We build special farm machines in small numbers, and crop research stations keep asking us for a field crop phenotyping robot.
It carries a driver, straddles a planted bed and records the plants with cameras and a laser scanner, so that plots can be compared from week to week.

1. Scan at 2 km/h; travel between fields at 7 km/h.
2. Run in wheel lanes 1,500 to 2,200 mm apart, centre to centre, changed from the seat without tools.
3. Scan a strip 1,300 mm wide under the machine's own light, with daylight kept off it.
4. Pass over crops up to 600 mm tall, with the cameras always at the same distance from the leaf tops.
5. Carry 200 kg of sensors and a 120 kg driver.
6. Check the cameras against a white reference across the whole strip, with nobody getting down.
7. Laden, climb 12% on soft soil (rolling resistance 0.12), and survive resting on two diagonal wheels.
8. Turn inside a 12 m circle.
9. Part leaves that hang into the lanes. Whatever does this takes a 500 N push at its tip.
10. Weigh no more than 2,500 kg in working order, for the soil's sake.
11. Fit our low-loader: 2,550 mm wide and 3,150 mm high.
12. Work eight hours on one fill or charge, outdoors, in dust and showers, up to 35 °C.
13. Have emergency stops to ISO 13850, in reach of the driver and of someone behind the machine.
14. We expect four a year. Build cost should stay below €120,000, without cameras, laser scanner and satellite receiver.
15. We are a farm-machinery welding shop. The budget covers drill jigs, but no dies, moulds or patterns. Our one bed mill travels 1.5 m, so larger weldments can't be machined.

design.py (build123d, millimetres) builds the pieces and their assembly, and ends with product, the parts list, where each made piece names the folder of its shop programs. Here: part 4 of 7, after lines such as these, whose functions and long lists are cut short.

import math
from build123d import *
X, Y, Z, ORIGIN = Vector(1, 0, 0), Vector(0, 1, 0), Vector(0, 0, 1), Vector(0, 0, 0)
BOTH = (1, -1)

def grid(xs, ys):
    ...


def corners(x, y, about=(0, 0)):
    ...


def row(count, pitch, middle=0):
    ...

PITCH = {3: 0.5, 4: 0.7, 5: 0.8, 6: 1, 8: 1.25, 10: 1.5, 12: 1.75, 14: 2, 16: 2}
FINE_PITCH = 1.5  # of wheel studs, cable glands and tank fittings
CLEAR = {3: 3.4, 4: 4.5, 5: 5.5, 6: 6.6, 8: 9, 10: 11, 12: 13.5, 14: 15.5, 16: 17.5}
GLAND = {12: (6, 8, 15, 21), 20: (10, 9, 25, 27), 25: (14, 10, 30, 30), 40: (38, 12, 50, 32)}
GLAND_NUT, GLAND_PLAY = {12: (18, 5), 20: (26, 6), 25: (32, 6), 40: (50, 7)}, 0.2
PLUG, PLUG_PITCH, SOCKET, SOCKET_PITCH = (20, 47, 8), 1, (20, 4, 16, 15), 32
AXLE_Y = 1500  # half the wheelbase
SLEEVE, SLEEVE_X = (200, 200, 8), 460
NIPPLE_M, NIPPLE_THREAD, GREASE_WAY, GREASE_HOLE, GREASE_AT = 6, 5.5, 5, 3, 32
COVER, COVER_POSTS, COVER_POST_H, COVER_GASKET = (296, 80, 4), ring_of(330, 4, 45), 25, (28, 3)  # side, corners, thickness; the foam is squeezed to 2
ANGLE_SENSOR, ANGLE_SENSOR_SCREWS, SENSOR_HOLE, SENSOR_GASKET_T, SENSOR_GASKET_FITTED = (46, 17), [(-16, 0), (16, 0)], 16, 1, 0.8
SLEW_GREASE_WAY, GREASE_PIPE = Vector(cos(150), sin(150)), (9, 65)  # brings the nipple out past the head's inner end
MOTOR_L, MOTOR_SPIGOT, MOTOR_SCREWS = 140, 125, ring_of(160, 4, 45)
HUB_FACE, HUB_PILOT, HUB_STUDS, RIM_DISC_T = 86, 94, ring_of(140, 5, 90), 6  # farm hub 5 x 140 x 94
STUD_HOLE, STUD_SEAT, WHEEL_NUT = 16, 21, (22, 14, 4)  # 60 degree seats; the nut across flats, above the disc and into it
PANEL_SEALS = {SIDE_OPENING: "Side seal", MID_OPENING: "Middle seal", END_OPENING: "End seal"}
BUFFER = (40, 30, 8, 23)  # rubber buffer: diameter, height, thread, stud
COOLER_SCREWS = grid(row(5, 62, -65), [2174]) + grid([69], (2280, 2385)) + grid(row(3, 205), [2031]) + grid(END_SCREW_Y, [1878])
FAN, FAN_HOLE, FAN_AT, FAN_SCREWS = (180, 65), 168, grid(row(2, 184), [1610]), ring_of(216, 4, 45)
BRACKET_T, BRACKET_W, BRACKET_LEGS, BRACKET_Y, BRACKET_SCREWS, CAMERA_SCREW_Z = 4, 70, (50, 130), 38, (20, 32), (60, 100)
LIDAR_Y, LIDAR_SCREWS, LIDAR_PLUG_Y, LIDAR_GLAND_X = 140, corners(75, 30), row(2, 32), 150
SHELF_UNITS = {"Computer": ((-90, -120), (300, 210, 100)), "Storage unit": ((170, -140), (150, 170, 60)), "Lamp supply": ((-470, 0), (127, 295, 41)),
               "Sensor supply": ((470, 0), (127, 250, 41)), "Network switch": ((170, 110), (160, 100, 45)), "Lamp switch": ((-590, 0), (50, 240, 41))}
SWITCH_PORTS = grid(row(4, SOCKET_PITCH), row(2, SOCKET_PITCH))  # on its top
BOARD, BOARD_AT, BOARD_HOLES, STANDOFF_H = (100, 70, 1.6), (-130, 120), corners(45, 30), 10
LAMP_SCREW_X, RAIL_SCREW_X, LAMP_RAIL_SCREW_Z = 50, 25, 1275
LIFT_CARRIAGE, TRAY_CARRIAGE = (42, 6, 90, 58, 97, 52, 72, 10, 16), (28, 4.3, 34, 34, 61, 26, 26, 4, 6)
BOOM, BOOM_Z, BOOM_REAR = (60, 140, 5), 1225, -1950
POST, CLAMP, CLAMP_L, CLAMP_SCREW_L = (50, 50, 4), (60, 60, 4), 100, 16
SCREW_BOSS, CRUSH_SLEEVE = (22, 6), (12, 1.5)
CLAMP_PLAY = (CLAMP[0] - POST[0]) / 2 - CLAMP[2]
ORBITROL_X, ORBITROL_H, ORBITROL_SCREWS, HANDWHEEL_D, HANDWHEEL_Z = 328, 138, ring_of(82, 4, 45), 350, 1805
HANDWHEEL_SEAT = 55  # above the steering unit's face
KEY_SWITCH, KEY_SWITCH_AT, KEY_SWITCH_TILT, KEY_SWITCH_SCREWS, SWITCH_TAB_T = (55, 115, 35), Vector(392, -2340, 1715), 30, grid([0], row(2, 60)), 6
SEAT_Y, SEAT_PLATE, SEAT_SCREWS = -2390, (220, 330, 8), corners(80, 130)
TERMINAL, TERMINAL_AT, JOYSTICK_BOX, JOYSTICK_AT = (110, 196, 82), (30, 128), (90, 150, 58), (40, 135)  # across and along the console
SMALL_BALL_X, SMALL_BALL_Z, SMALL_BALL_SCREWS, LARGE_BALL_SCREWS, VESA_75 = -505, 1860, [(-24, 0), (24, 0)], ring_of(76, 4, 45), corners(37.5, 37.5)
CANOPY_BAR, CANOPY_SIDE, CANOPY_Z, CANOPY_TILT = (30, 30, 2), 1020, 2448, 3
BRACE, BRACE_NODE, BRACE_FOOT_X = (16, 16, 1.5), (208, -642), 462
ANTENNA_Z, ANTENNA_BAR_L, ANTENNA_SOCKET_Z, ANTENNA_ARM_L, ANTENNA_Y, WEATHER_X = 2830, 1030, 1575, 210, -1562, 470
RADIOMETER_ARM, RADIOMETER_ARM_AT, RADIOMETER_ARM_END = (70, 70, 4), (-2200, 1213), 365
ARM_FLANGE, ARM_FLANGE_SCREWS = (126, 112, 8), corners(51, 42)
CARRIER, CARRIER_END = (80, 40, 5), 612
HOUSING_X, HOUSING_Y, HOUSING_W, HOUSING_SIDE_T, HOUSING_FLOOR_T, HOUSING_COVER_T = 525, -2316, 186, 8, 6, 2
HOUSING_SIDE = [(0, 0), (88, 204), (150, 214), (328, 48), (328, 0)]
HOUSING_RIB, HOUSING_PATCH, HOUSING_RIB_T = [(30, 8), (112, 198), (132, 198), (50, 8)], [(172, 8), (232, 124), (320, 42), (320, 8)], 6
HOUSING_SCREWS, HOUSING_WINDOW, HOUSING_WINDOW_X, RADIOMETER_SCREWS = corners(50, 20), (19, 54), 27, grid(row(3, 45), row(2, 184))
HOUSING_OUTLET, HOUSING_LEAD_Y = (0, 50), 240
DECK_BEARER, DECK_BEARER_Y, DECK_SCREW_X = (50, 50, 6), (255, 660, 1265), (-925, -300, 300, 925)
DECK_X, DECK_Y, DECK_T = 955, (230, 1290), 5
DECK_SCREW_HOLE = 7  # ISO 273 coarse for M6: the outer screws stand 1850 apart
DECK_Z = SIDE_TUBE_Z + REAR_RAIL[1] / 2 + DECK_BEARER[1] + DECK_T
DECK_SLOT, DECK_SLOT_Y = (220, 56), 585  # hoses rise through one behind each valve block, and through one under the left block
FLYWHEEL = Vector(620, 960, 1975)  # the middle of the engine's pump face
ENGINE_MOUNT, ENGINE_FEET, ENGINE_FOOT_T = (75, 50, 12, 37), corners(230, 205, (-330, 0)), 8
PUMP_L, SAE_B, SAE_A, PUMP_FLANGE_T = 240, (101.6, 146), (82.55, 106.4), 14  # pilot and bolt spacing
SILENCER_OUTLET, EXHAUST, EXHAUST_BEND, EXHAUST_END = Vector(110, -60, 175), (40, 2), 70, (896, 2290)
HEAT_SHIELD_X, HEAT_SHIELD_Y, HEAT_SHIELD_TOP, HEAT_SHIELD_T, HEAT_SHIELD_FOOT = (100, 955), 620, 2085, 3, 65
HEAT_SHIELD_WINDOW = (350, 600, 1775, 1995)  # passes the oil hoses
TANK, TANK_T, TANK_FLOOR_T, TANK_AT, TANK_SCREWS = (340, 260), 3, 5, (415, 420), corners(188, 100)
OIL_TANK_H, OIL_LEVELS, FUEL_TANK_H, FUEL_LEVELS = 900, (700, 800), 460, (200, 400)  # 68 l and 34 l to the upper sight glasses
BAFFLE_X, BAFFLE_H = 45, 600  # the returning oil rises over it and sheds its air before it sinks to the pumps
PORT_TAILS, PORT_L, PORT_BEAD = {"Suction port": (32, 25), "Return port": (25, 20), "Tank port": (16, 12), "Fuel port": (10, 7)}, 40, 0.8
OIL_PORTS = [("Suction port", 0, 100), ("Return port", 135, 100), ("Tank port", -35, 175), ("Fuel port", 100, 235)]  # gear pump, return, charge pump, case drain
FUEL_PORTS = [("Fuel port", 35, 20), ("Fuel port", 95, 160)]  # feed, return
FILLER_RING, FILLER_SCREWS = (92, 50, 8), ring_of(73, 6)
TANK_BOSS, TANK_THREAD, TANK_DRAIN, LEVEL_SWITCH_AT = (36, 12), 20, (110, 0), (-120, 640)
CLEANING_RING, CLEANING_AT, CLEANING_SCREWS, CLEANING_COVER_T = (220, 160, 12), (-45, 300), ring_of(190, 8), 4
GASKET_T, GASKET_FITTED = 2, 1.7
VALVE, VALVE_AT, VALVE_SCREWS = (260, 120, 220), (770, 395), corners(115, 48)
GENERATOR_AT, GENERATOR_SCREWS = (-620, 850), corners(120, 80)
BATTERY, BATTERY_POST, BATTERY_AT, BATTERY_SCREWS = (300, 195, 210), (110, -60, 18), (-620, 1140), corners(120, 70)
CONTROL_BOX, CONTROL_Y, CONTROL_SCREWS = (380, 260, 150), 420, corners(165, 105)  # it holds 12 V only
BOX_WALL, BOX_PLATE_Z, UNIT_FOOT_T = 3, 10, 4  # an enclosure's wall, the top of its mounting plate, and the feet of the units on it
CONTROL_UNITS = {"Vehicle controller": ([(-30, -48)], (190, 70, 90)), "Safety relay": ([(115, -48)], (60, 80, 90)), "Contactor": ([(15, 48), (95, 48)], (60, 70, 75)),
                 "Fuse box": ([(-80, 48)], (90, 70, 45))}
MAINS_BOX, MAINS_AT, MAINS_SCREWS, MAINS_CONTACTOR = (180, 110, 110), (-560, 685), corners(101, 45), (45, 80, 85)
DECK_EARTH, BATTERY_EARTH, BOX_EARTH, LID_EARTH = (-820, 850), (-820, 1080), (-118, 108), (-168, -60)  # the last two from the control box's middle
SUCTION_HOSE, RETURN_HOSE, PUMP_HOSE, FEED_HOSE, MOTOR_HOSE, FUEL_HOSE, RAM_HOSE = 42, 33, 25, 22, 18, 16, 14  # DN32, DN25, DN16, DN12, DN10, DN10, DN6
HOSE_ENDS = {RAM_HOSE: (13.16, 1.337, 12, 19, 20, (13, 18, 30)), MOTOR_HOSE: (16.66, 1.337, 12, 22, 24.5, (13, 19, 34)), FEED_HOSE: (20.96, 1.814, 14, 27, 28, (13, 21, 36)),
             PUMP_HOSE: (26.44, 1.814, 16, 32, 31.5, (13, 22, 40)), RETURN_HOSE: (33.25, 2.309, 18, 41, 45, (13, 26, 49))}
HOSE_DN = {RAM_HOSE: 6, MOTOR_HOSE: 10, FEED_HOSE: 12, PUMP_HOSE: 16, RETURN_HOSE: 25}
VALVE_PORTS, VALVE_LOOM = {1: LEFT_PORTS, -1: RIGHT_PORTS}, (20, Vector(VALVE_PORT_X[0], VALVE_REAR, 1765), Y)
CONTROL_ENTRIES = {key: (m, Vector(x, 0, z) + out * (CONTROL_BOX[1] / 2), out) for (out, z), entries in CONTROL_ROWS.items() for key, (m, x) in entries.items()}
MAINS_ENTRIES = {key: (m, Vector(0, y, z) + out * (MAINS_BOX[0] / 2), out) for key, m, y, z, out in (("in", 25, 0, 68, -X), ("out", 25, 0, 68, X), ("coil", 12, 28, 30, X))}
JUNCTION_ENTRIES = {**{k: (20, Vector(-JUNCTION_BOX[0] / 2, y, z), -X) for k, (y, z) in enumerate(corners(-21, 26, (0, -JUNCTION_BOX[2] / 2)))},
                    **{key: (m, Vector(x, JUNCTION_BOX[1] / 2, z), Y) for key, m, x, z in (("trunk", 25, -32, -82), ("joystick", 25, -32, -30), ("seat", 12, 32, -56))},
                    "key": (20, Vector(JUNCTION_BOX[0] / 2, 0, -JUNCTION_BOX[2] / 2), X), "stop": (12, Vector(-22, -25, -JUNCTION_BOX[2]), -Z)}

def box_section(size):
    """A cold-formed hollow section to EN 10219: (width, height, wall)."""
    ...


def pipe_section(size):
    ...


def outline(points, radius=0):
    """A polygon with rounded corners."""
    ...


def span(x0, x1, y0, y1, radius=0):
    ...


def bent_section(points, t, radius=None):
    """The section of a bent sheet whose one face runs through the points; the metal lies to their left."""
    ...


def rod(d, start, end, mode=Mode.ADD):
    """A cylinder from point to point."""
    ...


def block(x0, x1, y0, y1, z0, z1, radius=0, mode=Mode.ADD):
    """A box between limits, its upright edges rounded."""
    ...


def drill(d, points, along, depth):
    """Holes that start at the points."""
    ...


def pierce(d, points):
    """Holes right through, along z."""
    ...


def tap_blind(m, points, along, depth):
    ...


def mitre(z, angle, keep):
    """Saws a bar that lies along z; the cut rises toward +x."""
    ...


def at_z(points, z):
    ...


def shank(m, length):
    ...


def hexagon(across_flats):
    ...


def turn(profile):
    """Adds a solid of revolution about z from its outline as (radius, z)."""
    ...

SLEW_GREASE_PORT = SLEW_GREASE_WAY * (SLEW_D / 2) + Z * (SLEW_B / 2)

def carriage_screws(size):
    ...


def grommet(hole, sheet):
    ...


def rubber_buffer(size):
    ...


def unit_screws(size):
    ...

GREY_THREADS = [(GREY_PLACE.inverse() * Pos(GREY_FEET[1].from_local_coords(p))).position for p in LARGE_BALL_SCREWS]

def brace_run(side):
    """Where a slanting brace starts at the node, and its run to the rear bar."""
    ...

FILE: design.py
def make_straight_brace():
    with BuildPart() as brace:
        extrude(box_section(BRACE), amount=BRACE_NODE[1] + CANOPY_SIDE - 1.5 * CANOPY_BAR[0])
    return brace.part


def slanting_brace(side):
    run = brace_run(side)[1]
    angle = math.degrees(math.atan2(run.X, run.Y))
    with BuildPart() as brace:
        extrude(Plane.XY.offset(-30) * box_section(BRACE), amount=run.length + 60)
        mitre(run.length, angle, Keep.BOTTOM)
        mitre(0, angle if side > 0 else angle + 90, Keep.TOP)
    return brace.part


def make_short_brace():
    return slanting_brace(1)


def make_long_brace():
    return slanting_brace(-1)


def make_antenna_mast():
    with BuildPart() as mast:
        extrude(box_section(POST), amount=ANTENNA_Z + CANOPY_BAR[1] / 2 + 5 - ANTENNA_SOCKET_Z + CLAMP_L / 2)
    return mast.part


def make_antenna_bar():
    with BuildPart() as bar:  # x is up
        extrude(box_section(CANOPY_BAR), amount=(ANTENNA_BAR_L - POST[0]) / 2)
        drill(CRUSH_SLEEVE[0] + 0.1, [(CANOPY_BAR[0] / 2, 0, WEATHER_X - POST[0] / 2)], -X, CANOPY_BAR[0])
    return bar.part


ANTENNA_MAST_Y = -AXLE_Y + (SLEEVE[0] + CLAMP[0]) / 2 - CLAMP_PLAY


def make_antenna_arm():
    with BuildPart() as arm:  # x is up
        extrude(box_section(CANOPY_BAR), amount=ANTENNA_ARM_L)
        drill(CRUSH_SLEEVE[0] + 0.1, [(CANOPY_BAR[0] / 2, 0, ANTENNA_MAST_Y - POST[1] / 2 - ANTENNA_Y)], -X, CANOPY_BAR[0])
    return arm.part


def make_crush_sleeve():
    with BuildPart() as sleeve:
        extrude(pipe_section(CRUSH_SLEEVE), amount=CANOPY_BAR[1] / 2, both=True)
    return sleeve.part


def make_satellite_antenna():
    with BuildPart() as antenna:
        turn([(40, 0), (40, 6), (16, 8), (16, 24), (70, 28), (92, 40), (92, 58), (80, 78), (52, 94), (20, 100)])
        drill(8, [ORIGIN], Z, 14)
    return antenna.part


def make_weather_sensor():
    with BuildPart() as sensor:
        turn([(30, 0), (30, 5), (17, 7), (17, 66), (12, 74)])
        drill(8, [ORIGIN], Z, 14)
    return sensor.part


# ---------------------------------------------------------------- radiometer housings

def arm_flange(hole):
    with BuildPart() as flange:
        block(-ARM_FLANGE[0] / 2, ARM_FLANGE[0] / 2, -ARM_FLANGE[1] / 2, ARM_FLANGE[1] / 2, -ARM_FLANGE[2] / 2, ARM_FLANGE[2] / 2, 8)
        pierce(hole, ARM_FLANGE_SCREWS)
        Hole(11)
    return flange.part


def make_arm_flange():
    return arm_flange(CLEAR[8])


def make_carrier_flange():
    return arm_flange(8)


def make_radiometer_arm():
    with BuildPart() as arm:
        extrude(box_section(RADIOMETER_ARM), amount=RADIOMETER_ARM_END - BOOM[0] / 2 - 3 * ARM_FLANGE[2])
    return arm.part


def make_housing_carrier():
    start = RADIOMETER_ARM_END + ARM_FLANGE[2]
    with BuildPart() as carrier:
        extrude(box_section(CARRIER), amount=CARRIER_END - start)
        drill(5, [(y, CARRIER[1] / 2, HOUSING_X - start + x) for x, y in HOUSING_SCREWS], -Y, CARRIER[1])
    return carrier.part


def housing_face(k):
    """The front (k = 0) or sloping back (k = 2) of a housing, under its cover; the origin is its middle."""
    start, end = (Vector(0, *p) for p in HOUSING_SIDE[k:k + 2])
    return Plane((start + end) / 2, X, X.cross(end - start))


def cover_screws(xs):
    """Points on the sides' edges, with the way out."""
    return [([housing_face(k).from_local_coords(p) for p in grid(xs, along)], housing_face(k).z_dir) for k, along in ((0, row(8, 27)), (2, row(2, 160)))]


def make_housing_side():
    with BuildPart() as side:
        extrude(Plane.YZ * outline(HOUSING_SIDE, HOUSING_COVER_T), amount=HOUSING_SIDE_T / 2, both=True)
        for points, out in cover_screws([0]):
            tap_blind(4, points, -out, 9)
    return side.part


def make_housing_rib():
    with BuildPart() as rib:
        extrude(Plane.YZ * outline(HOUSING_RIB, 2), amount=HOUSING_RIB_T / 2, both=True)
    return rib.part


def make_housing_patch():
    with BuildPart() as patch:
        extrude(Plane.YZ * outline(HOUSING_PATCH, 2), amount=HOUSING_RIB_T / 2, both=True)
    return patch.part


def make_housing_floor():
    with BuildPart() as floor:
        block(HOUSING_SIDE_T - HOUSING_W / 2, HOUSING_W / 2 - HOUSING_SIDE_T, 4, HOUSING_SIDE[-1][0] - 1, 0, HOUSING_FLOOR_T)
        pierce(CLEAR[5], [(x, RADIOMETER_ARM_AT[0] - HOUSING_Y + y) for x, y in HOUSING_SCREWS])
        pierce(20, [(0, HOUSING_LEAD_Y)])  # the lead from one housing to the other
    return floor.part


def make_floor_grommet():
    return grommet(20, HOUSING_FLOOR_T)


def make_housing_cover():
    front, back = housing_face(0), housing_face(2)
    with BuildPart() as cover:
        extrude(Plane.YZ * bent_section(HOUSING_SIDE, HOUSING_COVER_T), amount=HOUSING_W / 2, both=True)
        with BuildSketch(front):
            with GridLocations(2 * HOUSING_WINDOW_X, 1, 2, 1):
                SlotOverall(2 * HOUSING_WINDOW[1], 2 * HOUSING_WINDOW[0], rotation=90)
        extrude(amount=HOUSING_COVER_T, mode=Mode.SUBTRACT)
        for points, out in cover_screws(row(2, HOUSING_W - HOUSING_SIDE_T)):
            drill(CLEAR[4], points, out, HOUSING_COVER_T)
        drill(CLEAR[4], [front.from_local_coords(p) for p in RADIOMETER_SCREWS], front.z_dir, HOUSING_COVER_T)
        drill(40 + GLAND_PLAY, [back.from_local_coords(HOUSING_OUTLET)], back.z_dir, HOUSING_COVER_T)
    return cover.part


def make_radiometer():
    with BuildPart() as head:
        block(-56, 56, -98, 98, -10, 0, 6)
        block(-48, 48, -45, 55, -70, -10, 12)
        drill(4, RADIOMETER_SCREWS, -Z, 10)
    return head.part


# ---------------------------------------------------------------- power pack

def moved(points, about):
    return [(about[0] + x, about[1] + y) for x, y in points]


def either_side(points, about):
    return [p for s in BOTH for p in moved(points, (s * about[0], about[1]))]


def make_deck_bearer():
    with BuildPart() as bearer:
        extrude(box_section(DECK_BEARER), amount=DECK_X, both=True)
        drill(6, [(0, DECK_BEARER[1] / 2, x) for x in DECK_SCREW_X], -Y, DECK_BEARER[2] + 1)
    return bearer.part


def make_deck():
    with BuildPart() as deck:
        with BuildSketch():
            add(span(-DECK_X, DECK_X, *DECK_Y, 12))
            with Locations(VALVE_AT, *[(s * VALVE_AT[0], DECK_SLOT_Y) for s in BOTH]):
                SlotOverall(*DECK_SLOT, mode=Mode.SUBTRACT)
        extrude(amount=-DECK_T)
        pierce(DECK_SCREW_HOLE, grid(DECK_SCREW_X, DECK_BEARER_Y))
        pierce(CLEAR[6], [DECK_EARTH, BATTERY_EARTH, *moved([BOX_EARTH], (0, CONTROL_Y))])
        pierce(4, moved(MAINS_SCREWS, MAINS_AT))
        pierce(CLEAR[8], either_side(VALVE_SCREWS, VALVE_AT) + moved(GENERATOR_SCREWS, GENERATOR_AT) + moved(BATTERY_SCREWS, BATTERY_AT))
        pierce(CLEAR[12], moved(ENGINE_FEET, (FLYWHEEL.X, FLYWHEEL.Y)))
        pierce(CLEAR[8], either_side(TANK_SCREWS, TANK_AT) + moved(CONTROL_SCREWS, (0, CONTROL_Y)))
        pierce(TANK_BOSS[0] + 14, either_side([TANK_DRAIN], TANK_AT))
    return deck.part


def make_engine_mount():
    return rubber_buffer(ENGINE_MOUNT)


def make_engine():
    feet, out = DECK_Z + ENGINE_MOUNT[1] - FLYWHEEL.Z, SILENCER_OUTLET
    with BuildPart() as engine:  # the crankshaft lies along x, and ends at the pump face x = 0
        extrude(Plane.YZ.offset(-100) * outline([(-85, -215), (85, -215), (125, -90), (125, 60), (95, 110), (95, 290), (-95, 290), (-95, 110), (-125, 60), (-125, -90)], 12), amount=-460)
        block(-540, -130, -70, 70, 290, 345, 25)  # rocker cover
        rod(340, -X * 100, -X * 15)  # flywheel housing
        rod(200, -X * 15, ORIGIN)
        for x, y in ENGINE_FEET:
            block(x - 40, x + 40, *sorted((0.4 * y, 1.2 * y)), feet, feet + ENGINE_FOOT_T, 6)
            block(x - 40, x + 40, *sorted((0.4 * y, 0.7 * y)), feet, -60)
        rod(85, (-290, 150, 10), (-100, 150, 10))  # starter
        rod(115, (-560, 140, 170), (-430, 140, 170))  # alternator
        rod(80, (-400, -120, 0), (-400, -210, 0))  # oil filter
        rod(130, (-420, 130, 330), (-140, 130, 330))  # air cleaner
        rod(56, (-500, -110, 220), (-60, -110, 220))  # exhaust manifold
        rod(120, (-90, out.Y - 30, out.Z + 15), (out.X - 45, out.Y - 30, out.Z + 15))  # silencer
        rod(46, (0, out.Y, out.Z - 24), (out.X + 24, out.Y, out.Z - 24))
        rod(EXHAUST[0] + 4, out - Z * 24, out)
        rod(EXHAUST[0] - 2 * EXHAUST[1], out, out + Z * 36)
        rod(140, -X * 600, -X * 560)  # pulley
        rod(60, (-640, 0, 120), (-560, 0, 120))
        rod(370, (-700, 0, 120), (-640, 0, 120))  # fan cowl
        block(-790, -700, -230, 230, -130, 370, 10)  # radiator with oil cooler
        with Locations(*[(-790, 0, z) for z in row(14, 30, 120)]):
            Box(12, 400, 16, mode=Mode.SUBTRACT)
        drill(CLEAR[12], at_z(ENGINE_FEET, feet), Z, ENGINE_FOOT_T)
        drill(SAE_B[0] + 0.1, [ORIGIN], -X, 12)
        drill(22.2, [ORIGIN], -X, 45)
        drill(12, [Y * (s * SAE_B[1] / 2) for s in BOTH], -X, 24)
    return engine.part


def pump_flange(face, m, shaft):
    """Adds a two-bolt SAE flange that bears at x = 0, with its pilot and splined shaft."""
    extrude(Plane.YZ * span(-face[1] / 2 - 16, face[1] / 2 + 16, -face[0] / 2 - 6, face[0] / 2 + 6, face[0] / 2), amount=PUMP_FLANGE_T)
    rod(face[0], ORIGIN, -X * 6)
    rod(shaft, ORIGIN, -X * 32)
    drill(CLEAR[m], [Y * (s * face[1] / 2) for s in BOTH], X, PUMP_FLANGE_T)


def make_travel_pump():
    with BuildPart() as pump:
        pump_flange(SAE_B, 12, 22)
        rod(110, X * PUMP_FLANGE_T, X * 70)
        block(70, PUMP_L, -80, 80, -85, 70, 14)
        block(150, PUMP_L, -55, 55, 70, 112, 6)  # swash plate control and main ports
        drill(SAE_A[0] + 0.1, [X * PUMP_L], -X, 8)
        drill(16.2, [X * PUMP_L], -X, 36)
        drill(10, [(PUMP_L, s * SAE_A[1] / 2, 0) for s in BOTH], -X, 20)
    return pump.part


def make_gear_pump():
    with BuildPart() as pump:
        pump_flange(SAE_A, 10, 16)
        for start, end in ((PUMP_FLANGE_T, 88), (92, 160)):  # one section for the cylinders, one for the generator
            extrude(Plane.YZ.offset(start) * span(-40, 40, -68, 46, 22), amount=end - start)
        rod(70, X * 88, X * 92)
    return pump.part


def exhaust_path():
    start = FLYWHEEL + SILENCER_OUTLET
    return EXHAUST_END[1] - start.Z, EXHAUST_END[0] - start.X


def make_exhaust_pipe():
    rise, reach = exhaust_path()
    with BuildPart() as pipe:
        with BuildLine(Plane.XZ):
            FilletPolyline((0, 0), (0, rise), (reach, rise), radius=EXHAUST_BEND)
        sweep(pipe_section(EXHAUST))
    return pipe.part


def make_heat_shield():
    y = HEAT_SHIELD_Y
    with BuildPart() as shield:
        extrude(Plane.YZ.offset(HEAT_SHIELD_X[0]) * bent_section([(y, HEAT_SHIELD_TOP), (y, DECK_Z), (y + HEAT_SHIELD_FOOT, DECK_Z)], HEAT_SHIELD_T),
                amount=HEAT_SHIELD_X[1] - HEAT_SHIELD_X[0])
        drill(CLEAR[6], [(x, DECK_BEARER_Y[1], DECK_Z) for x in DECK_SCREW_X[2:]], Z, HEAT_SHIELD_T)
        extrude(Plane.XZ.offset(-y) * span(*HEAT_SHIELD_WINDOW, 30), amount=-HEAT_SHIELD_T, mode=Mode.SUBTRACT)
    return shield.part


def tank_shell(high, ports):
    x, y = TANK[0] / 2, TANK[1] / 2
    with BuildPart() as shell:  # its top and its rear wall
        extrude(Plane.YZ * bent_section([(y, 0), (y, high), (-y, high)], TANK_T), amount=x - TANK_T, both=True)
        drill(FILLER_RING[1], [Z * high], -Z, TANK_T)
        for piece, u, z in ports:
            drill(PORT_TAILS[piece][1], [(u, y, z)], -Y, TANK_T)
    return shell.part


def make_oil_tank_shell():
    return tank_shell(OIL_TANK_H, OIL_PORTS)


def make_fuel_tank_shell():
    return tank_shell(FUEL_TANK_H, FUEL_PORTS)


def make_filler_ring():
    with BuildPart() as ring:  # welded inside and out, so that its screws stay dry
        rod(FILLER_RING[0], ORIGIN, Z * FILLER_RING[2])
        Hole(FILLER_RING[1] / 2)
        pierce(5, FILLER_SCREWS)
    return ring.part


def tank_wrap(high, levels, side):
    """Adds a tank's front and its two ends; the sight glasses face outward."""
    x, y = TANK[0] / 2, TANK[1] / 2
    extrude(bent_section([(-x, y + 6), (-x, -y), (x, -y), (x, y + 6)], TANK_T), amount=high - TANK_T)
    drill(TANK_THREAD + 4, [(side * x, 0, z) for z in levels], X * -side, TANK_T)


def make_tank_wrap():
    with BuildPart() as wrap:
        tank_wrap(FUEL_TANK_H, FUEL_LEVELS, -1)
    return wrap.part


def make_oil_tank_wrap():
    with BuildPart() as wrap:
        tank_wrap(OIL_TANK_H, OIL_LEVELS, 1)
        for d, (x, z) in ((TANK_THREAD + 4, LEVEL_SWITCH_AT), (CLEANING_RING[1], CLEANING_AT)):
            drill(d, [(x, -TANK[1] / 2, z)], Y, TANK_T)
    return wrap.part


def make_tank_baffle():
    with BuildPart() as baffle:
        with BuildSketch() as sheet:
            Rectangle(TANK[1] - 2 * TANK_T, BAFFLE_H, align=(Align.CENTER, Align.MIN))
            chamfer(sheet.vertices().group_by(Axis.Y)[0], 15)  # both rooms empty by one plug
        extrude(amount=TANK_T / 2, both=True)
    return baffle.part


def make_tank_boss():
    with BuildPart() as boss:
        rod(TANK_BOSS[0], ORIGIN, Z * TANK_BOSS[1])
        Hole(TANK_THREAD / 2)
    return boss.part


def tank_fitting(flats, high):
    """Adds a hexagon with its sealing collar and its thread."""
    rod(28, ORIGIN, Z * 3)
    extrude(hexagon(flats), amount=high)
    shank(TANK_THREAD, TANK_BOSS[1])


def make_drain_plug():
    with BuildPart() as plug:
        tank_fitting(19, 12)
    return plug.part


def make_sight_glass():
    with BuildPart() as glass:
        tank_fitting(24, 8)
        drill(16, [Z * 8], -Z, 2)
    return glass.part


def make_level_switch():
    with BuildPart() as switch:
        tank_fitting(24, 10)
        rod(15, ORIGIN, Z * 30)  # M12 plug
        rod(16, ORIGIN, -Z * 85)  # float
    return switch.part


def cleaning_disc(t, hole, bore=CLEANING_RING[1]):
    with BuildPart() as disc:
        rod(CLEANING_RING[0], ORIGIN, Z * t)
        pierce(hole, CLEANING_SCREWS)
        if bore:
            Hole(bore / 2)
    return disc.part


def make_cleaning_ring():
    return cleaning_disc(CLEANING_RING[2], 6)  # welded inside and out, so that its screws stay dry


def make_cleaning_gasket():
    return cleaning_disc(GASKET_T, CLEAR[6])


def make_cleaning_cover():
    return cleaning_disc(CLEANING_COVER_T, CLEAR[6], 0)


def make_tank_floor():
    with BuildPart() as floor:
        block(-TANK[0] / 2 - 32, TANK[0] / 2 + 32, -TANK[1] / 2 - 8, TANK[1] / 2 + 12, -TANK_FLOOR_T, 0, 8)
        pierce(CLEAR[8], TANK_SCREWS)
        pierce(TANK_THREAD + 4, [TANK_DRAIN])
    return floor.part


def tail_profile(piece):
    """A hose tail from its welded end over the bead to its mouth, as (radius, z)."""
    r, bead = PORT_TAILS[piece][0] / 2, PORT_L - 6
    return [(r, 0), (r, bead - PORT_BEAD), (r + PORT_BEAD, bead), (r + PORT_BEAD, bead + 2), (r - 0.4, PORT_L)]


def weld_port(piece):
    with BuildPart() as port:  # its hose is pushed over the bead and clipped; the hose is drawn from the mouth on
        turn(tail_profile(piece))
        Hole(PORT_TAILS[piece][1] / 2)
    return port.part


def make_suction_port():
    return weld_port("Suction port")


def make_return_port():
    return weld_port("Return port")


def make_tank_port():
    return weld_port("Tank port")


def make_fuel_port():
    return weld_port("Fuel port")


def make_filler_cap():
    with BuildPart() as cap:
        turn([(24, -70), (24, 0), (43, 0), (43, 3), (25, 3), (25, 22), (31, 22), (31, 46), (26, 52)])
        pierce(CLEAR[5], FILLER_SCREWS)
    return cap.part


def valve_threads(side):
    """A block's ports and its loom's entry in its own coordinates: thread, pitch, depth, place and way in."""
    def mirrored(v):
        return Vector(side * v.X, v.Y, v.Z)

    m, *loom = VALVE_LOOM
    holes = [(*HOSE_ENDS[hose][:3], at, out) for hose, at, out in VALVE_PORTS[side].values()] + [(m, FINE_PITCH, GLAND[m][1], *loom)]
    return [(d, pitch, reach + 1, mirrored(at - Vector(*VALVE_AT, DECK_Z)), -mirrored(out)) for d, pitch, reach, at, out in holes]


def make_valve_block(side):
    x, y, high = VALVE[0] / 2, VALVE[1] / 2, VALVE[2]
    with BuildPart() as valve:
        block(-x, x, -y, y, 0, high, 4)
        for u in row(6, 40):  # one section with its two coils for each cylinder
            block(u - 15, u + 15, -25, 25, high, high + 42)
            rod(28, (u, -y, high + 22), (u, y, high + 22))
        drill(8, VALVE_SCREWS, Z, 16)
        for d, _, depth, at, way in valve_threads(side):
            drill(d, [at], way, depth)
    return valve.part


def make_generator():
    with BuildPart() as generator:
        block(-140, 140, -100, 100, 0, 20, 8)
        rod(200, (-150, 0, 112), (130, 0, 112))
        block(130, 220, -45, 45, 65, 160, 12)  # its gear motor
        block(-120, 40, -70, 70, 190, 265, 8)  # sockets, breaker and residual current device
        drill(8, GENERATOR_SCREWS, Z, 16)
    return generator.part


def make_battery():
    x, y, high = BATTERY[0] / 2, BATTERY[1] / 2, BATTERY[2]
    with BuildPart() as battery:
        block(-x, x, -y, y, 0, high - 25, 8)
        block(-x - 3, x + 3, -y - 3, y + 3, high - 25, high, 8)
        for u in row(2, 2 * BATTERY_POST[0]):
            rod(18, (u, BATTERY_POST[1], high), (u, BATTERY_POST[1], high + BATTERY_POST[2]))
        drill(8, BATTERY_SCREWS, Z, 16)
    return battery.part


def foot_screws(size):
    return [(0, s * (size[1] / 2 - 6)) for s in BOTH]


def lid_screws(size):
    return at_z(corners(size[0] / 2 - 9, size[1] / 2 - 9), size[2])


CONTROL_THREADS = at_z([p for places, size in CONTROL_UNITS.values() for at in places for p in moved(foot_screws(size), at)], BOX_PLATE_Z)
CONTROL_SOCKETS = [(at + out * SOCKET[1], out) for m, at, out in CONTROL_ENTRIES.values() if m == "plug"]
MAINS_THREADS = [(y, x, BOX_PLATE_Z) for x, y in foot_screws(MAINS_CONTACTOR)]


def enclosure(size, plate, units, entries):
    """Adds an open box with its mounting plate, the screw blocks for its lid and the holes for its glands."""
    x, y, high = size[0] / 2, size[1] / 2, size[2]
    block(-x, x, -y, y, 0, high, 8)
    block(BOX_WALL - x, x - BOX_WALL, BOX_WALL - y, y - BOX_WALL, BOX_WALL, high, 5, Mode.SUBTRACT)
    block(-plate[0], plate[0], -plate[1], plate[1], BOX_WALL, BOX_PLATE_Z)
    for u, v, _ in lid_screws(size):
        block(u - 7, u + 7, v - 7, v + 7, high - 15, high)
    drill(4, units + lid_screws(size), -Z, 8)
    for m, at, out in entries.values():
        if m in GLAND:
            drill(m + GLAND_PLAY, [at], -out, BOX_WALL)


def make_control_box():
    flange, high, tail, length = SOCKET
    with BuildPart() as box:
        enclosure(CONTROL_BOX, (180, 92), CONTROL_THREADS, CONTROL_ENTRIES)
        pierce(CLEAR[8], CONTROL_SCREWS)
        pierce(CLEAR[6], [BOX_EARTH])
        for face, out in CONTROL_SOCKETS:
            rod(flange, face, face - out * high)
            rod(tail, face, face - out * (high + length))
            drill(12, [face], -out, PLUG[2] + 1)
    return box.part


def make_mains_box():
    x, y = MAINS_SCREWS[0][0] + 8, MAINS_BOX[1] / 2
    with BuildPart() as box:
        block(-x, x, -y, y, 0, UNIT_FOOT_T, 8)
        enclosure(MAINS_BOX, (50, 40), MAINS_THREADS, MAINS_ENTRIES)
        pierce(CLEAR[4], MAINS_SCREWS)
    return box.part


def enclosure_lid(size):
    """Adds a lid that laps over its box; its foamed-in seal is left out"""
    x, y, high = size[0] / 2, size[1] / 2, size[2]
    block(-x - BOX_WALL, x + BOX_WALL, -y - BOX_WALL, y + BOX_WALL, high - 12, high + BOX_WALL, 11)
    block(-x - 0.3, x + 0.3, -y - 0.3, y + 0.3, high - 12, high, 8, Mode.SUBTRACT)
    pierce(CLEAR[4], lid_screws(size))


def make_control_lid():
    with BuildPart() as lid:
        enclosure_lid(CONTROL_BOX)
        pierce(CLEAR[6], [(*LID_EARTH, CONTROL_BOX[2])])
    return lid.part


def make_mains_lid():
    with BuildPart() as lid:
        enclosure_lid(MAINS_BOX)
    return lid.part


def control_unit(size):
    length, wide, high = size
    with BuildPart() as unit:
        block(-length / 2, length / 2, -wide / 2, wide / 2, 0, UNIT_FOOT_T, 3)
        block(-length / 2, length / 2, 12 - wide / 2, wide / 2 - 12, UNIT_FOOT_T, high, 3)
        pierce(CLEAR[4], foot_screws(size))
    return unit.part


def make_vehicle_controller():
    return control_unit(CONTROL_UNITS["Vehicle controller"][1])


def make_safety_relay():
    return control_unit(CONTROL_UNITS["Safety relay"][1])


def make_contactor():
    return control_unit(CONTROL_UNITS["Contactor"][1])


def make_mains_contactor():
    return control_unit(MAINS_CONTACTOR)


def make_fuse_box():
    return control_unit(CONTROL_UNITS["Fuse box"][1])


# ---------------------------------------------------------------- bill of pieces

# Screws are grade 8.8 or better. Those in tapped metal go in with thread locker, for which product has no word
S235, S355, SHEET_STEEL, C45 = "mild steel S235", "structural steel S355", "steel DC01", "steel C45"
ALU_SHEET, ALU_BAR, ACETAL = "aluminium 5052-H32", "aluminium 6061-T6", "acetal (POM)"
WHITE, TEAL, GREEN, LIME, BLACK = "#e6e6e2 paint", "#1d4650 paint", "#16382a paint", "#5f9c2c paint", "#1b1b1e paint"
LINED = {"inside": "#111111 paint"}  # matt black, so that no tinted or mirrored light reaches crop or reference
ZINC, ALU, BLACK_PLASTIC, GREY, EARTH_WIRE = "zinc steel", "aluminium", "black plastic", "#6d7482 paint", "#8fb52a plastic"


def made(material, finish, **more):
    return {"material": material, "finish": finish, **more}


def bought(name, material, finish, grams, *threads):
    return {"bought": name, "material": material, "finish": finish, "grams": grams, **({"threads": sum(threads, [])} if threads else {})}


def threads(m, points, along, depth, male=False, pitch=None):
    return [{"male": male, "d": m, "pitch": pitch or PITCH[m], "from": list(Vector(p)), "to": list(Vector(p) + along * depth)} for p in points]


def fitting(name, material, finish, grams, m, length):
    """A bought piece that is screwed in by a fine thread."""
    return bought(name, material, finish, grams, threads(m, [ORIGIN], -Z, length, male=True, pitch=FINE_PITCH))


TRACK_CYLINDER = "hydraulic cylinder 40/25 x 350, bushed eye ends for 20 mm pins, 180 bar, with lock valve and position sensor"
STEERING_CYLINDER = "hydraulic cylinder 50/30 x 200, bushed eye ends for 25 mm pins, 180 bar, with lock valve"
SLEWING_RING = "crossed roller bearing RU228G, 160 x 295 x 35, sealed, with a grease port M6 and a painted rim, static 173 kN"
WHEEL_MOTOR = "orbital hydraulic wheel motor 400 cm3, 180 bar, with taper roller bearings, spring-applied brake, speed pickup and hub 5 x 140"
WHEEL = "lugged farm wheel 6.50-20, 10 ply, 850 x 175, 1215 kg, 1820 kg at 10 km/h"
LIFT_CYLINDER = "hydraulic cylinder 50/30 x 700, bushed eye ends for 25 mm pins, 180 bar, with load-holding valve and position sensor"
LIFT_GUIDE = "profile rail 30, 1240 long, with two flanged carriages, 38.7 kN"
TRAY_GUIDE = "profile rail and carriage 15, standard, 400 long, 11.4 kN"
ACTUATOR = "electric linear actuator 24 V 30 W, 200 N, 50 mm/s, stroke 300, with CAN driver and end switches"


def shelf_unit(piece, name, finish, grams, *sockets):
    return bought(name, "aluminium", finish, grams, threads(4, unit_screws(SHELF_UNITS[piece][1]), Z, 8), *sockets)


def imager(name, finish, grams):
    return bought(name, "aluminium", finish, grams, threads(6, [(0, BRACKET_Y, z) for z in CAMERA_SCREW_Z], -Y, 10))


SEAT = "wrap-round tractor seat with suspension and seat switch, 130 kg"
SEAT_RAM = "double-acting cylinder with stop tube, bore 40, stroke 150, 525 closed, bushed eyes, 180 bar, with load-holding valve and position sensor"
ORBITROL = "orbital steering unit 80 cm3 with column stub"
STOP_STATION = "boxed mushroom stop button with M20 gland, two break contacts, IP65"
GREY_TERMINAL = "outdoor touch terminal 15 inch, 12 V 40 W"
ENCLOSURE = "steel enclosure 380 x 260 x 150, IP66, with lid, mounting plate, gland holes and M12 bulkhead sockets"
MAINS_ENCLOSURE = "all-insulated flanged enclosure 180 x 110 x 110, IP66, with lid and gland holes"


def valve_block(side):
    return bought(f"valve block 12 V 60 W, 180 bar, {len(VALVE_PORTS[side])} ports G1/4 to G1: travel flow divider, reliefs, six proportional sections, "
                  + ("brake valve and steering priority valve" if side > 0 else "brake valve and filter"), "aluminium", ALU, 24000, threads(8, VALVE_SCREWS, Z, 16),
                  *[threads(d, [at], way, depth, pitch=pitch) for d, pitch, depth, at, way in valve_threads(side)])


def hose_end(hose, port, grams):
    d, pitch, reach = HOSE_ENDS[hose][:3]
    return bought(f"crimped hose end DN{HOSE_DN[hose]} with swivel nut, on a straight adaptor {port} with NBR seal", "steel", ZINC, grams, threads(d, [ORIGIN], -Z, reach, True, pitch))


def cable_plug(name):
    return bought(name, "PA66 and nickel-plated brass", BLACK_PLASTIC, 23, threads(12, [ORIGIN], -Z, PLUG[2], True, PLUG_PITCH))


PIECES = {
    "Front beam": made(S355, ZINC),
    "Rear beam": made(S355, ZINC),
    "Beam sleeve": made(S355, WHITE),
    "Crush tube": made(S355, ZINC),
    "Sleeve packer": made(S235, ZINC),
    "Beam spigot": made(S355, WHITE),
    "Spigot packer": made(S355, WHITE),
    "Beam cap": made(S355, WHITE),
    "Spigot plate": made(S355, WHITE),
    "Beam end": made(S355, WHITE),
    "Skirt": made(S355, WHITE),
    "Side tube": made(S355, WHITE),
    "Side stub": made(S355, WHITE),
    "Side cap": made(S355, WHITE),
    "Middle beam": made(S355, WHITE),
    "Middle flange": made(S355, WHITE),
    "Flange pad": made(S355, WHITE),
    "Flange shim": made(S235, ZINC),
    "Hose hook": made(S355, WHITE),
    "Lead saddle": bought("half saddle for a 6 mm lead", "PA6", BLACK_PLASTIC, 1),
    "Conduit saddle": bought("half saddle for a 38 mm conduit", "PA6", BLACK_PLASTIC, 12),
    "Rear rail": made(S355, WHITE),
    "Sleeve lug": made(S355, WHITE),
    "Beam hood": made(SHEET_STEEL, GREEN),
    "Track barrel": bought(TRACK_CYLINDER, "steel", BLACK, 3430),
    "Track rod": bought(TRACK_CYLINDER, "steel, hard chromed", "chrome", 2230),
    "Steering barrel": bought(STEERING_CYLINDER, "steel", BLACK, 3833),
    "Steering rod": bought(STEERING_CYLINDER, "steel, hard chromed", "chrome", 2712),
    "Track pin": made(C45, ZINC),
    "Cylinder pin": made(C45, ZINC),
    "Grease nipple": bought("grease nipple DIN 71412 A, M6", "steel", ZINC, 3.1, threads(NIPPLE_M, [ORIGIN], -Z, NIPPLE_THREAD, male=True)),
    "Head plate": made(S355, WHITE),
    "Notched plate": made(S355, WHITE),
    "Head lid": made(S355, WHITE),
    "Head lug": made(S355, WHITE),
    "Pad cap": made(S235, WHITE),
    "Top pad": made(ACETAL, BLACK_PLASTIC),
    "Side pad": made(ACETAL, BLACK_PLASTIC),
    "Load pad": made(ACETAL, BLACK_PLASTIC),
    "Side shim": made(SHEET_STEEL, ZINC),
    "Load shim": made(S235, ZINC),
    "Head base": made(S355, BLACK),

    "Slewing outer ring": bought(SLEWING_RING, "bearing steel", "ground steel", 6546, threads(NIPPLE_M, [SLEW_GREASE_PORT], -SLEW_GREASE_WAY, NIPPLE_THREAD + 2.5)),
    "Slewing inner ring": bought(SLEWING_RING, "bearing steel", "ground steel", 4854),
    "Grease pipe": bought("grease nipple extension M6 x 65, hexagon 9", "steel", ZINC, 32,
                          threads(NIPPLE_M, [ORIGIN], -Z, NIPPLE_THREAD, male=True), threads(NIPPLE_M, [Z * GREASE_PIPE[1]], -Z, NIPPLE_THREAD + 2.5)),
    "Kingpin": made(S355, WHITE),
    "Angle magnet": bought("the angle sensor's position marker, magnetised across, potted in a brass cup", "brass and NdFeB", "brass", 2.5),
    "Bearing cover": made(ALU_SHEET, "black anodised"),
    "Cover gasket": made("foam", "black rubber"),  # self-adhesive closed-cell NBR, which bears the grease
    "Sensor gasket": made("rubber EPDM", "black rubber"),
    "Cover post": bought("hexagon standoff M5 x 25, male-female, steel", "steel", ZINC, 11, threads(5, [ORIGIN], -Z, 10, male=True), threads(5, [Z * COVER_POST_H], -Z, 10)),
    "Angle sensor": bought("contactless absolute angle sensor, 12 V 0.3 W, CANopen, IP69K", "PA6", BLACK_PLASTIC, 60, threads(4, ANGLE_SENSOR_SCREWS, -Z, 10)),
    "Anchor flange": made(S355, BLACK),
    "Anchor tube": made(S355, BLACK),
    "Anchor web": made(S355, BLACK),
    "Anchor jaw": made(S355, BLACK),
    "Leg top": made(S355, WHITE),
    "Leg tube": made(S355, WHITE),
    "Leg cap": made(S355, WHITE),
    "Hose strap": made(S355, ZINC),
    "Leg foot": made(S355, WHITE),
    "Leg brace": made(S355, WHITE),
    "Leg gusset": made(S355, WHITE),
    "Steering ear": made(S355, WHITE),
    "Leg shelf": made(S355, WHITE),
    "Motor ring": made(S355, WHITE),
    "Guard lug": made(S355, WHITE),
    "Motor plate": made(S355, WHITE),
    "Wheel motor": bought(WHEEL_MOTOR, "cast iron", BLACK, 16500, threads(12, MOTOR_SCREWS, Z, 21)),
    "Wheel hub": bought(WHEEL_MOTOR, "steel", BLACK, 5200, threads(14, at_z(HUB_STUDS, HUB_FACE), Z, 26, male=True, pitch=FINE_PITCH)),
    "Wheel rim": bought(WHEEL, "steel", "#b9bcc0 paint", 16000),
    "Tyre": bought(WHEEL, "rubber", "black rubber", 22000),
    "Wheel nut": bought("wheel nut M14 x 1.5 with 60 degree cone, grade 10", "steel", ZINC, 32, threads(14, [-Z * WHEEL_NUT[2]], Z, sum(WHEEL_NUT[1:]), pitch=FINE_PITCH)),
    "Guard nose": made(SHEET_STEEL, TEAL),
    "Left cheek": made(SHEET_STEEL, TEAL),
    "Right cheek": made(SHEET_STEEL, TEAL),
    "Notch cover": made(SHEET_STEEL, TEAL),
    "Hub cover": made(SHEET_STEEL, TEAL),
    "Guard rail": made(S235, TEAL),
    "Rail plug": bought("tube end plug or cap, plug for tube dia. 20 x 1-2", "polyethylene", BLACK_PLASTIC, 1.5),
    "Rail stay": made(S235, TEAL),
    "Tine": made(S355, TEAL),
    "Short tine": made(S355, TEAL),
    "Guard arm": made(S355, TEAL),
    "Guard rib": made(S355, TEAL),
    "Wide washer": bought("body washer 10.5 x 38 x 3", "steel", ZINC, 25),
    "Clamping lever": bought("adjustable clamping lever M10 x 20, lever 78 mm", "zinc", BLACK, 110, threads(10, [ORIGIN], -Z, 20, male=True)),
    "Star knob": bought("star knob 40 with stud M10 x 20", "PA6", BLACK_PLASTIC, 40, threads(10, [ORIGIN], -Z, 20, male=True)),
    "Scraper arm": made(S355, TEAL),
    "Scraper blade": made(S355, TEAL),
    "Lift mast": made(S355, WHITE),
    "Rail seat": made(S355, WHITE),
    "Mast tie": made(S355, WHITE),
    "Mast flange": made(S355, WHITE),
    "Mast block": made(S355, WHITE),
    "Cable plate": made(S355, WHITE),
    "Lift jaw": made(S355, WHITE, folder="anchor_jaw"),
    "Lift plate": made(S355, WHITE),
    "Right lift plate": made(S355, WHITE),
    "Lift shim": made(SHEET_STEEL, ZINC),
    "Lift cap": made(S355, WHITE),
    "Lift gusset": made(S355, WHITE),
    "Lift rail": bought(LIFT_GUIDE, "bearing steel", "ground steel", 6440),
    "Lift carriage": bought(LIFT_GUIDE, "bearing steel", "ground steel", 1090),
    "Lift barrel": bought(LIFT_CYLINDER, "steel", BLACK, 7230),
    "Lift rod": bought(LIFT_CYLINDER, "steel, hard chromed", "chrome", 5490),
    "Long rail": made(ALU_SHEET, ALU, **LINED),
    "Short rail": made(ALU_SHEET, ALU, **LINED),
    "Front post": made(ALU_SHEET, ALU, **LINED),
    "Rear post": made(ALU_SHEET, ALU, **LINED),
    "Corner post": made(ALU_SHEET, ALU, **LINED),
    "Left corner cap": made(ALU_SHEET, ALU, **LINED),
    "Right corner cap": made(ALU_SHEET, ALU, **LINED),
    "Tie plate": made(ALU_BAR, BLACK),
    "Tie tube": made(ALU_BAR, BLACK),
    "Front upright": made(ALU_BAR, BLACK),
    "Rear upright": made(ALU_BAR, BLACK),
    "Cabin bearer": made(ALU_BAR, BLACK),
    "Ledger": made(ALU_BAR, BLACK),
    "Guide bearer": made(ALU_BAR, BLACK),
    "Ledger lug": made(ALU_BAR, BLACK),
    "Bulkhead": made(ALU_SHEET, BLACK),
    "Sensor seal": bought("self-adhesive soft foam strip 15 x 38, laid as a frame", "foam", "black rubber", 40),
    **{piece: bought(f"self-adhesive closed-cell EPDM foam angle 40 x 12 x 5, laid as a frame {opening:g} wide with bonded corners", "foam", "black rubber", 110)
       for opening, piece in PANEL_SEALS.items()},
    "Corner sealant": bought("neutral silicone sealant from a cartridge, grey", "silicone", "#b4b6b8 rubber", 0.3),
    "Seal stop": bought("spacer ring 10 x 5.3 x 3.5, PA6", "PA6", BLACK_PLASTIC, 0.2),
    "Green panel": made(ALU_SHEET, LIME, **LINED),
    "Middle panel": made(ALU_SHEET, WHITE, **LINED),
    "Fan panel": made(ALU_SHEET, WHITE, **LINED),
    "Fan hood": made(ALU_SHEET, WHITE),
    "Hood lid": made(ALU_SHEET, WHITE),
    "End panel": made(ALU_SHEET, WHITE, **LINED),
    "Cooler panel": made(ALU_SHEET, WHITE, **LINED),
    "Cooler": bought("recessed cabinet air conditioner 24 V 250 W, cooling 600 watts, with thermostat", "steel", "#55524f paint", 14000, threads(6, COOLER_SCREWS, -Z, 12)),
    "Filter fan": bought("axial fan 180 x 180 x 65, 24 V 24 W, 480 m3/h in free air, with guard and filter mat", "PBT", BLACK_PLASTIC, 950, threads(4, FAN_SCREWS, -Z, 12)),
    **{f"Cable gland M{m}": fitting(f"cable gland M{m} x 1.5, IP68, with strain relief", "PA6", BLACK_PLASTIC, grams, m, GLAND[m][1]) for m, grams in ((12, 4), (20, 11), (25, 18))},
    **{f"Gland nut M{m}": bought(f"lock nut M{m} x 1.5 for a cable gland", "PA6", BLACK_PLASTIC, grams, threads(m, [ORIGIN], Z, GLAND_NUT[m][1], pitch=FINE_PITCH))
       for m, grams in ((12, 1), (20, 2), (25, 3), (40, 7))},
    "Conduit gland": fitting("conduit gland M40 x 1.5 for a 38 mm conduit, IP67, with strain relief", "PA6", BLACK_PLASTIC, 35, 40, GLAND[40][1]),
    "Blanking plug": fitting("blanking plug M40 x 1.5, IP67", "PA6", BLACK_PLASTIC, 15, 40, GLAND[40][1]),
    "Cable plug": cable_plug("field-wired sensor plug M12, 5 pins, A-coded, straight, IP67, 60 V 4 A"),
    "Network plug": cable_plug("screened cable plug M12, 8 pins, X-coded, straight, IP67"),
    "Panel screw": {"bought": "TAPPING 4.8x13", "finish": "blackened steel"},
    "Wall screw": {"bought": "TAPPING 4.8x16", "finish": "blackened steel"},
    "Roof": made(ALU_SHEET, ALU),
    "Dark skirt": bought("skirt 1940 x 640 x 380 of soft black EPDM sheet 2 mm, cut to size, with bonded corners and a 40 mm flange with 16 holes", "rubber EPDM", "black rubber", 5150),
    "Rim frame": made(ALU_SHEET, BLACK),
    "Sun shield": made(ALU_SHEET, ALU),
    "Lipped shield": made(ALU_SHEET, ALU),
    "Rubber buffer": bought("rubber buffer mount 40 x 30 M8, stud 23 mm and tapped hole", "steel and rubber", "#33221f rubber", 90,
                            threads(8, [ORIGIN], -Z, BUFFER[3], male=True), threads(8, [Z * BUFFER[1]], -Z, 10)),
    "Roof knob": bought("knurled knob 36 with stud M8 x 12", "PA6", BLACK_PLASTIC, 30, threads(8, [ORIGIN], -Z, 12, male=True)),
    "Stand foot": made(S235, ZINC),
    "Stand cheek": made(S235, ZINC),
    "Stand bar": made(S235, ZINC),
    "Sensor plate": made(ALU_BAR, "black anodised"),
    "Camera bracket": made(ALU_SHEET, "black anodised"),
    "VNIR camera": imager("hyperspectral line camera 400 to 1000 nm, GigE, 24 V 4 W, with lens", "#2c3440 paint", 1400),
    "SWIR camera": imager("hyperspectral line camera 900 to 1700 nm, GigE, 24 V 24 W, with lens", "#2c3440 paint", 1700),
    "Colour camera": imager("colour camera 12 MP, GigE, 24 V 5 W, with wide-angle lens, read out over 56 x 23 deg", BLACK, 550),
    "LiDAR": bought("2D LiDAR line scanner 70 deg, Ethernet, 24 V 18 W", "aluminium", "#2a6db0 paint", 2400, threads(6, LIDAR_SCREWS, -Z, 10)),
    "Inertial unit": bought("inertial navigation unit 24 V 1 W", "aluminium", "#e07a1c paint", 75),
    "Electronics shelf": made(ALU_SHEET, ALU),
    "Computer": shelf_unit("Computer", "fanless industrial computer 24 V 120 W", GREY, 6500),
    "Storage unit": shelf_unit("Storage unit", "solid-state network storage 6 TB, 24 V 20 W", BLACK, 1400),
    "Lamp supply": shelf_unit("Lamp supply", "enclosed power supply 48 V 2000 W, 42 A, 295 x 127 x 41", ALU, 1950),
    "Lamp switch": shelf_unit("Lamp switch", "two-channel solid-state relay with soft start, 60 V DC, 25 A a channel", ALU, 520),
    "Sensor supply": shelf_unit("Sensor supply", "enclosed power supply 24 V 750 W, 31 A, 250 x 127 x 41", ALU, 1640),
    "Network switch": shelf_unit("Network switch", "gigabit switch with 24 V feed-through, 8 ports M12, 12 W", GREY, 800,
                                 threads(12, at_z(SWITCH_PORTS, SHELF_UNITS["Network switch"][1][2]), -Z, PLUG[2] + 1, pitch=PLUG_PITCH)),
    "Timing board": made("FR4", "green"),
    "Standoff": bought("hexagon standoff M3 x 10, male-female, brass", "brass", "brass", 2, threads(3, [ORIGIN], -Z, 6, male=True), threads(3, [Z * STANDOFF_H], -Z, 6)),
    "Lamp rail": made(ALU_SHEET, "black anodised"),
    "Halogen lamp": bought("halogen flood lamp 48 V 150 W", "aluminium", ALU, 650, threads(6, [X * (s * LAMP_SCREW_X) for s in BOTH], -Z, 11)),
    "Tray rail": bought(TRAY_GUIDE, "bearing steel", "ground steel", 580),
    "Tray carriage": bought(TRAY_GUIDE, "bearing steel", "ground steel", 180, threads(4, at_z(carriage_screws(TRAY_CARRIAGE), TRAY_CARRIAGE[0]), -Z, TRAY_CARRIAGE[8])),
    "Reference tray": made(ALU_BAR, "black anodised"),
    "Tray lug": made(ALU_BAR, "black anodised"),
    "Reference strip": bought("diffuse white reference 99%, 1040 x 70 x 10", "PTFE", "white plastic", 1100),
    "Actuator housing": bought(ACTUATOR, "aluminium and zinc", ALU, 920),
    "Actuator rod": bought(ACTUATOR, "stainless steel", "chrome", 520),
    "Shoulder screw": bought("shoulder screw ISO 7379 6 x 20, M5", "steel", "blackened steel", 8, threads(5, [ORIGIN], -Z, 9.5, male=True)),
    "Dust cover": made(ALU_SHEET, "black anodised"),
    "Tower plate": made(S355, WHITE),
    "Pivot tube": made(S355, WHITE),
    "Eye spacer": made(S355, WHITE),
    "Seat link": made(S355, WHITE),
    "Link bush": bought("flanged bush 20 x 23 x 11.5, flange 30 x 1.5, wrapped bronze with grease pockets", "phosphor bronze", "bronze", 12),
    "Seat barrel": bought(SEAT_RAM, "steel", BLACK, 4300),
    "Seat rod": bought(SEAT_RAM, "steel, hard chromed", "chrome", 2230),
    "Link pin": made(C45, ZINC),
    "Cheek pin": made(C45, ZINC),
    "Boom": made(S355, WHITE),
    "Bar socket": made(S355, WHITE),
    "Pressure pad": made(S235, ZINC),
    "Boom cheek": made(S355, WHITE),
    "Ladder": made(S355, WHITE),
    "Stop sleeve": made(S235, WHITE),
    "Ladder sleeve": made(S235, ZINC),
    "Footplate": made(S355, ZINC),
    "Step bearer": made(S355, ZINC),
    "Step stay": made(S355, ZINC),
    "Low step": made(S355, ZINC),
    "Seat plate": made(S355, WHITE),
    "Seat suspension": bought(SEAT, "steel", BLACK, 8000, threads(8, SEAT_SCREWS, Z, 16)),
    "Seat pan": bought(SEAT, "steel pan, vinyl cover", BLACK_PLASTIC, 3500),
    "Seat back": bought(SEAT, "steel shell, vinyl cover", BLACK_PLASTIC, 3000),
    "Console bar": made(S235, ZINC),
    "Steering bar": made(S235, ZINC),
    "Clamp sleeve": made(S235, ZINC),
    "Screw boss": made(S235, ZINC),
    "Frame boss": made(S235, WHITE),
    "Crush sleeve": made(S235, WHITE),
    "Floor grommet": {**bought("soft cable grommet, bore 11, groove 20 x 6", "rubber EPDM", "black rubber", 3), "flexible": True},
    "Mast socket": made(S235, WHITE),
    "Steering post": made(S235, WHITE),
    "Steering plate": made(S235, WHITE),
    "Switch tab": made(S235, WHITE),
    "Key switch": bought("boxed key switch 12 V for start and stop, with hour meter and M12 gland, IP65", "ABS", "grey plastic", 210, threads(4, KEY_SWITCH_SCREWS, Z, 12)),
    "Steering unit": bought(ORBITROL, "cast iron", BLACK, 4700, threads(10, ORBITROL_SCREWS, -Z, 16)),
    "Steering shaft": bought(ORBITROL, "steel", "blackened steel", 600, threads(12, [Z * (HANDWHEEL_SEAT + 23)], Z, 17, male=True)),
    "Steering wheel": bought("three-spoke steering wheel 350", "steel and polyurethane", BLACK_PLASTIC, 1300),
    "Console post": made(S235, WHITE),
    "Console": made(S235, WHITE),
    "Drive terminal": bought("drive control terminal 12 V 5 W, CAN", "aluminium", "#27385c paint", 900, threads(4, unit_screws(TERMINAL), Z, 8)),
    "Joystick box": bought("thumb joystick box 12 V 1 W, CAN", "PA6", BLACK_PLASTIC, 450, threads(4, unit_screws(JOYSTICK_BOX), Z, 8)),
    "Stop plate": made(S235, ZINC),
    "Stop base": bought(STOP_STATION, "ABS", "grey plastic", 71),
    "Stop lid": bought(STOP_STATION, "ABS", "yellow plastic", 40),
    "Stop button": bought(STOP_STATION, "PA6", "red plastic", 28),
    "Screen arm": made(S235, ZINC),
    "Arm plate": made(S235, ZINC),
    "Clamp plate": made(S235, ZINC),
    "Screen riser": made(S235, ZINC),
    "Screen disc": made(S235, ZINC),
    "Short ball mount": bought("double ball mount, 57 mm balls, short arm, two round plates", "aluminium", BLACK, 1500),
    "Long ball mount": bought("double ball mount, 38 mm balls, long arm, VESA 75 plate", "aluminium", BLACK, 1000),
    "Grey screen": bought(GREY_TERMINAL, "aluminium", GREY, 6000, threads(6, GREY_THREADS, Z, 10)),
    "Screen glass": bought(GREY_TERMINAL, "PC", "#d8d8d6 plastic", 300),
    "Black screen": bought("guidance display 12 inch, 12 V 25 W", "aluminium", BLACK, 2900, threads(6, VESA_75, -Z, 10)),
    "Junction box": bought("junction box 120 x 112 x 80, IP66, with terminals and threaded entries", "aluminium", "#9a9a96 paint", 900,
                           *[threads(m, [at], -out, GLAND[m][1] + 1, pitch=FINE_PITCH) for m, at, out in JUNCTION_ENTRIES.values()]),
    "Canopy post": made(S235, WHITE),
    "Canopy stem": made(S235, ZINC),
    "Stem plate": made(S235, ZINC),
    "Canopy plate": made(S235, WHITE),
    "Canopy bar": made(S235, WHITE),
    "Straight brace": made(S235, WHITE),
    "Short brace": made(S235, WHITE),
    "Long brace": made(S235, WHITE),
    "Antenna mast": made(S235, WHITE),
    "Antenna bar": made(S235, WHITE),
    "Antenna arm": made(S235, WHITE),
    "Satellite antenna": bought("RTK satellite receiver with antenna and pulse output, 12 V 4 W, on 5/8-11 to M8 adapter", "ASA", "#77787c plastic", 1100, threads(8, [ORIGIN], Z, 14)),
    "Weather sensor": bought("air and daylight sensor 12 V 0.5 W", "ASA", "white plastic", 120, threads(8, [ORIGIN], Z, 14)),
    "Arm flange": made(S235, ZINC),
    "Radiometer arm": made(S235, ZINC),
    "Carrier flange": made(S235, WHITE),
    "Housing carrier": made(S235, WHITE),
    "Housing side": made(ALU_BAR, ALU),
    "Housing rib": made(ALU_BAR, ALU),
    "Housing patch": made(ALU_BAR, ALU),
    "Housing floor": made(ALU_BAR, ALU),
    "Housing cover": made(ALU_SHEET, ALU),
    "Radiometer": bought("passive four-band crop radiometer, 12 V 1 W", "aluminium", BLACK, 950, threads(4, RADIOMETER_SCREWS, -Z, 10)),
    "Daylight reference": bought("passive four-band daylight reference with diffusers, 12 V 1 W", "aluminium", BLACK, 950, threads(4, RADIOMETER_SCREWS, -Z, 10)),
    "Deck bearer": made(S355, WHITE),
    "Deck": made(S355, WHITE),
    "Engine mount": bought("rubber buffer mount 75 x 50 M12, stud 37 mm and tapped hole", "steel and rubber", "black rubber", 480,
                           threads(12, [ORIGIN], -Z, ENGINE_MOUNT[3], male=True), threads(12, [Z * ENGINE_MOUNT[1]], -Z, 14)),
    "Engine": bought("diesel power pack, four cylinders, 1.5 l, 26 kW at 3000 rpm, with radiator, silencer, fuel stop solenoid, 12 V 60 A alternator and SAE B drive", "steel", "#3b3f45 paint", 150000,
                     threads(12, [Y * (s * SAE_B[1] / 2) for s in BOTH], -X, 24)),
    "Travel pump": bought("variable axial piston pump 32 cm3, closed circuit with charge pump, SAE B, through drive SAE A", "cast iron", BLACK, 24000,
                          threads(10, [(PUMP_L, s * SAE_A[1] / 2, 0) for s in BOTH], -X, 20)),
    "Gear pump": bought("tandem gear pump 8 + 11 cm3, SAE A", "aluminium", BLACK, 5200),
    "Exhaust pipe": made(S235, BLACK),  # silicone paint for 600 C
    "Heat shield": made(SHEET_STEEL, "#a9a9a6 paint"),
    "Oil tank shell": made(SHEET_STEEL, GREY),
    "Fuel tank shell": made(SHEET_STEEL, GREY),
    "Filler ring": made(S235, GREY),
    "Tank wrap": made(SHEET_STEEL, GREY),
    "Oil tank wrap": made(SHEET_STEEL, GREY),
    "Tank baffle": made(SHEET_STEEL, "steel"),
    "Tank boss": made(S235, GREY),
    "Cleaning ring": made(S235, GREY),
    "Cleaning cover": made(S235, GREY),
    "Cleaning gasket": bought("flat gasket 220 x 160 x 2 with eight holes", "rubber NBR", "black rubber", 45),
    "Drain plug": fitting("magnetic drain plug M20 x 1.5 with NBR seal", "steel", ZINC, 60, TANK_THREAD, TANK_BOSS[1]),
    "Sight glass": fitting("oil sight glass M20 x 1.5 with NBR seal", "aluminium", ALU, 15, TANK_THREAD, TANK_BOSS[1]),
    "Level switch": fitting("oil level and temperature switch 12 V, M20 x 1.5, with NBR seal", "brass", "brass", 110, TANK_THREAD, TANK_BOSS[1]),
    "Tank floor": made(S235, GREY),
    "Suction port": made(S235, GREY),
    "Return port": made(S235, GREY),
    "Tank port": made(S235, GREY),
    "Fuel port": made(S235, GREY),
    "Filler cap": bought("flanged filler breather with strainer and gasket", "steel", ZINC, 220),
    "Valve block": valve_block(1),
    "Right valve block": valve_block(-1),
    "Hose end DN6": hose_end(RAM_HOSE, "G1/4", 100),
    "Hose end DN10": hose_end(MOTOR_HOSE, "G3/8", 155),
    "Hose end DN12": hose_end(FEED_HOSE, "G1/2", 230),
    "Hose end DN16": hose_end(PUMP_HOSE, "G3/4", 330),
    "Hose end DN25": hose_end(RETURN_HOSE, "G1", 620),
    "Generator": bought("hydraulic generator 5 kVA, 230 V, with 16 A breaker and residual current device", "steel", "#b02a22 paint", 30000, threads(8, GENERATOR_SCREWS, Z, 16)),
    "Battery": bought("lead starter battery 12 V 74 Ah in a box, with isolator and 40 A fuse on its auxiliary outlet", "PP", BLACK_PLASTIC, 19000, threads(8, BATTERY_SCREWS, Z, 16)),
    "Control box": bought(ENCLOSURE, "steel", "#c4c6c4 paint", 4800, threads(4, CONTROL_THREADS + lid_screws(CONTROL_BOX), -Z, 8),
                          *[threads(12, [face], -out, PLUG[2] + 1, pitch=PLUG_PITCH) for face, out in CONTROL_SOCKETS]),
    "Control lid": bought(ENCLOSURE, "steel", "#c4c6c4 paint", 1400),
    "Mains box": bought(MAINS_ENCLOSURE, "PC V0", "grey plastic", 360, threads(4, MAINS_THREADS + lid_screws(MAINS_BOX), -Z, 8)),
    "Mains lid": bought(MAINS_ENCLOSURE, "PC V0", "grey plastic", 100),
    "Vehicle controller": bought("mobile machine controller 12 V 10 W, 32 valve outputs of 2.5 A, CAN", "aluminium", BLACK, 1200),
    "Safety relay": bought("two-channel safety relay 12 V 2 W, four outputs, with feedback loop and delayed input", "PA6", "yellow plastic", 220),
    "Contactor": bought("contactor 12 V 80 A with mirror contact, coil 8 W", "PA6", BLACK_PLASTIC, 400),
    "Mains contactor": bought("two-pole contactor for 230 V 25 A with mirror contact, coil 12 V 4 W", "PA6", "grey plastic", 320),
    "Fuse box": bought("blade fuse box, 16 ways, with fuses of 2 to 25 A", "PA6", BLACK_PLASTIC, 190),
    "Button screw M4x10": {"bought": "ISO7380 M4x10", "finish": ZINC},
    "Button screw M5x10": {"bought": "ISO7380 M5x10", "finish": ZINC},
    "Button screw M6x12": {"bought": "ISO7380 M6x12", "finish": ZINC},
    "Button screw M6x25": {"bought": "ISO7380 M6x25", "finish": ZINC},
    "Button screw M8x16": {"bought": "ISO7380 M8x16", "finish": ZINC},
    "Button screw M10x16": {"bought": "ISO7380 M10x16", "finish": ZINC},
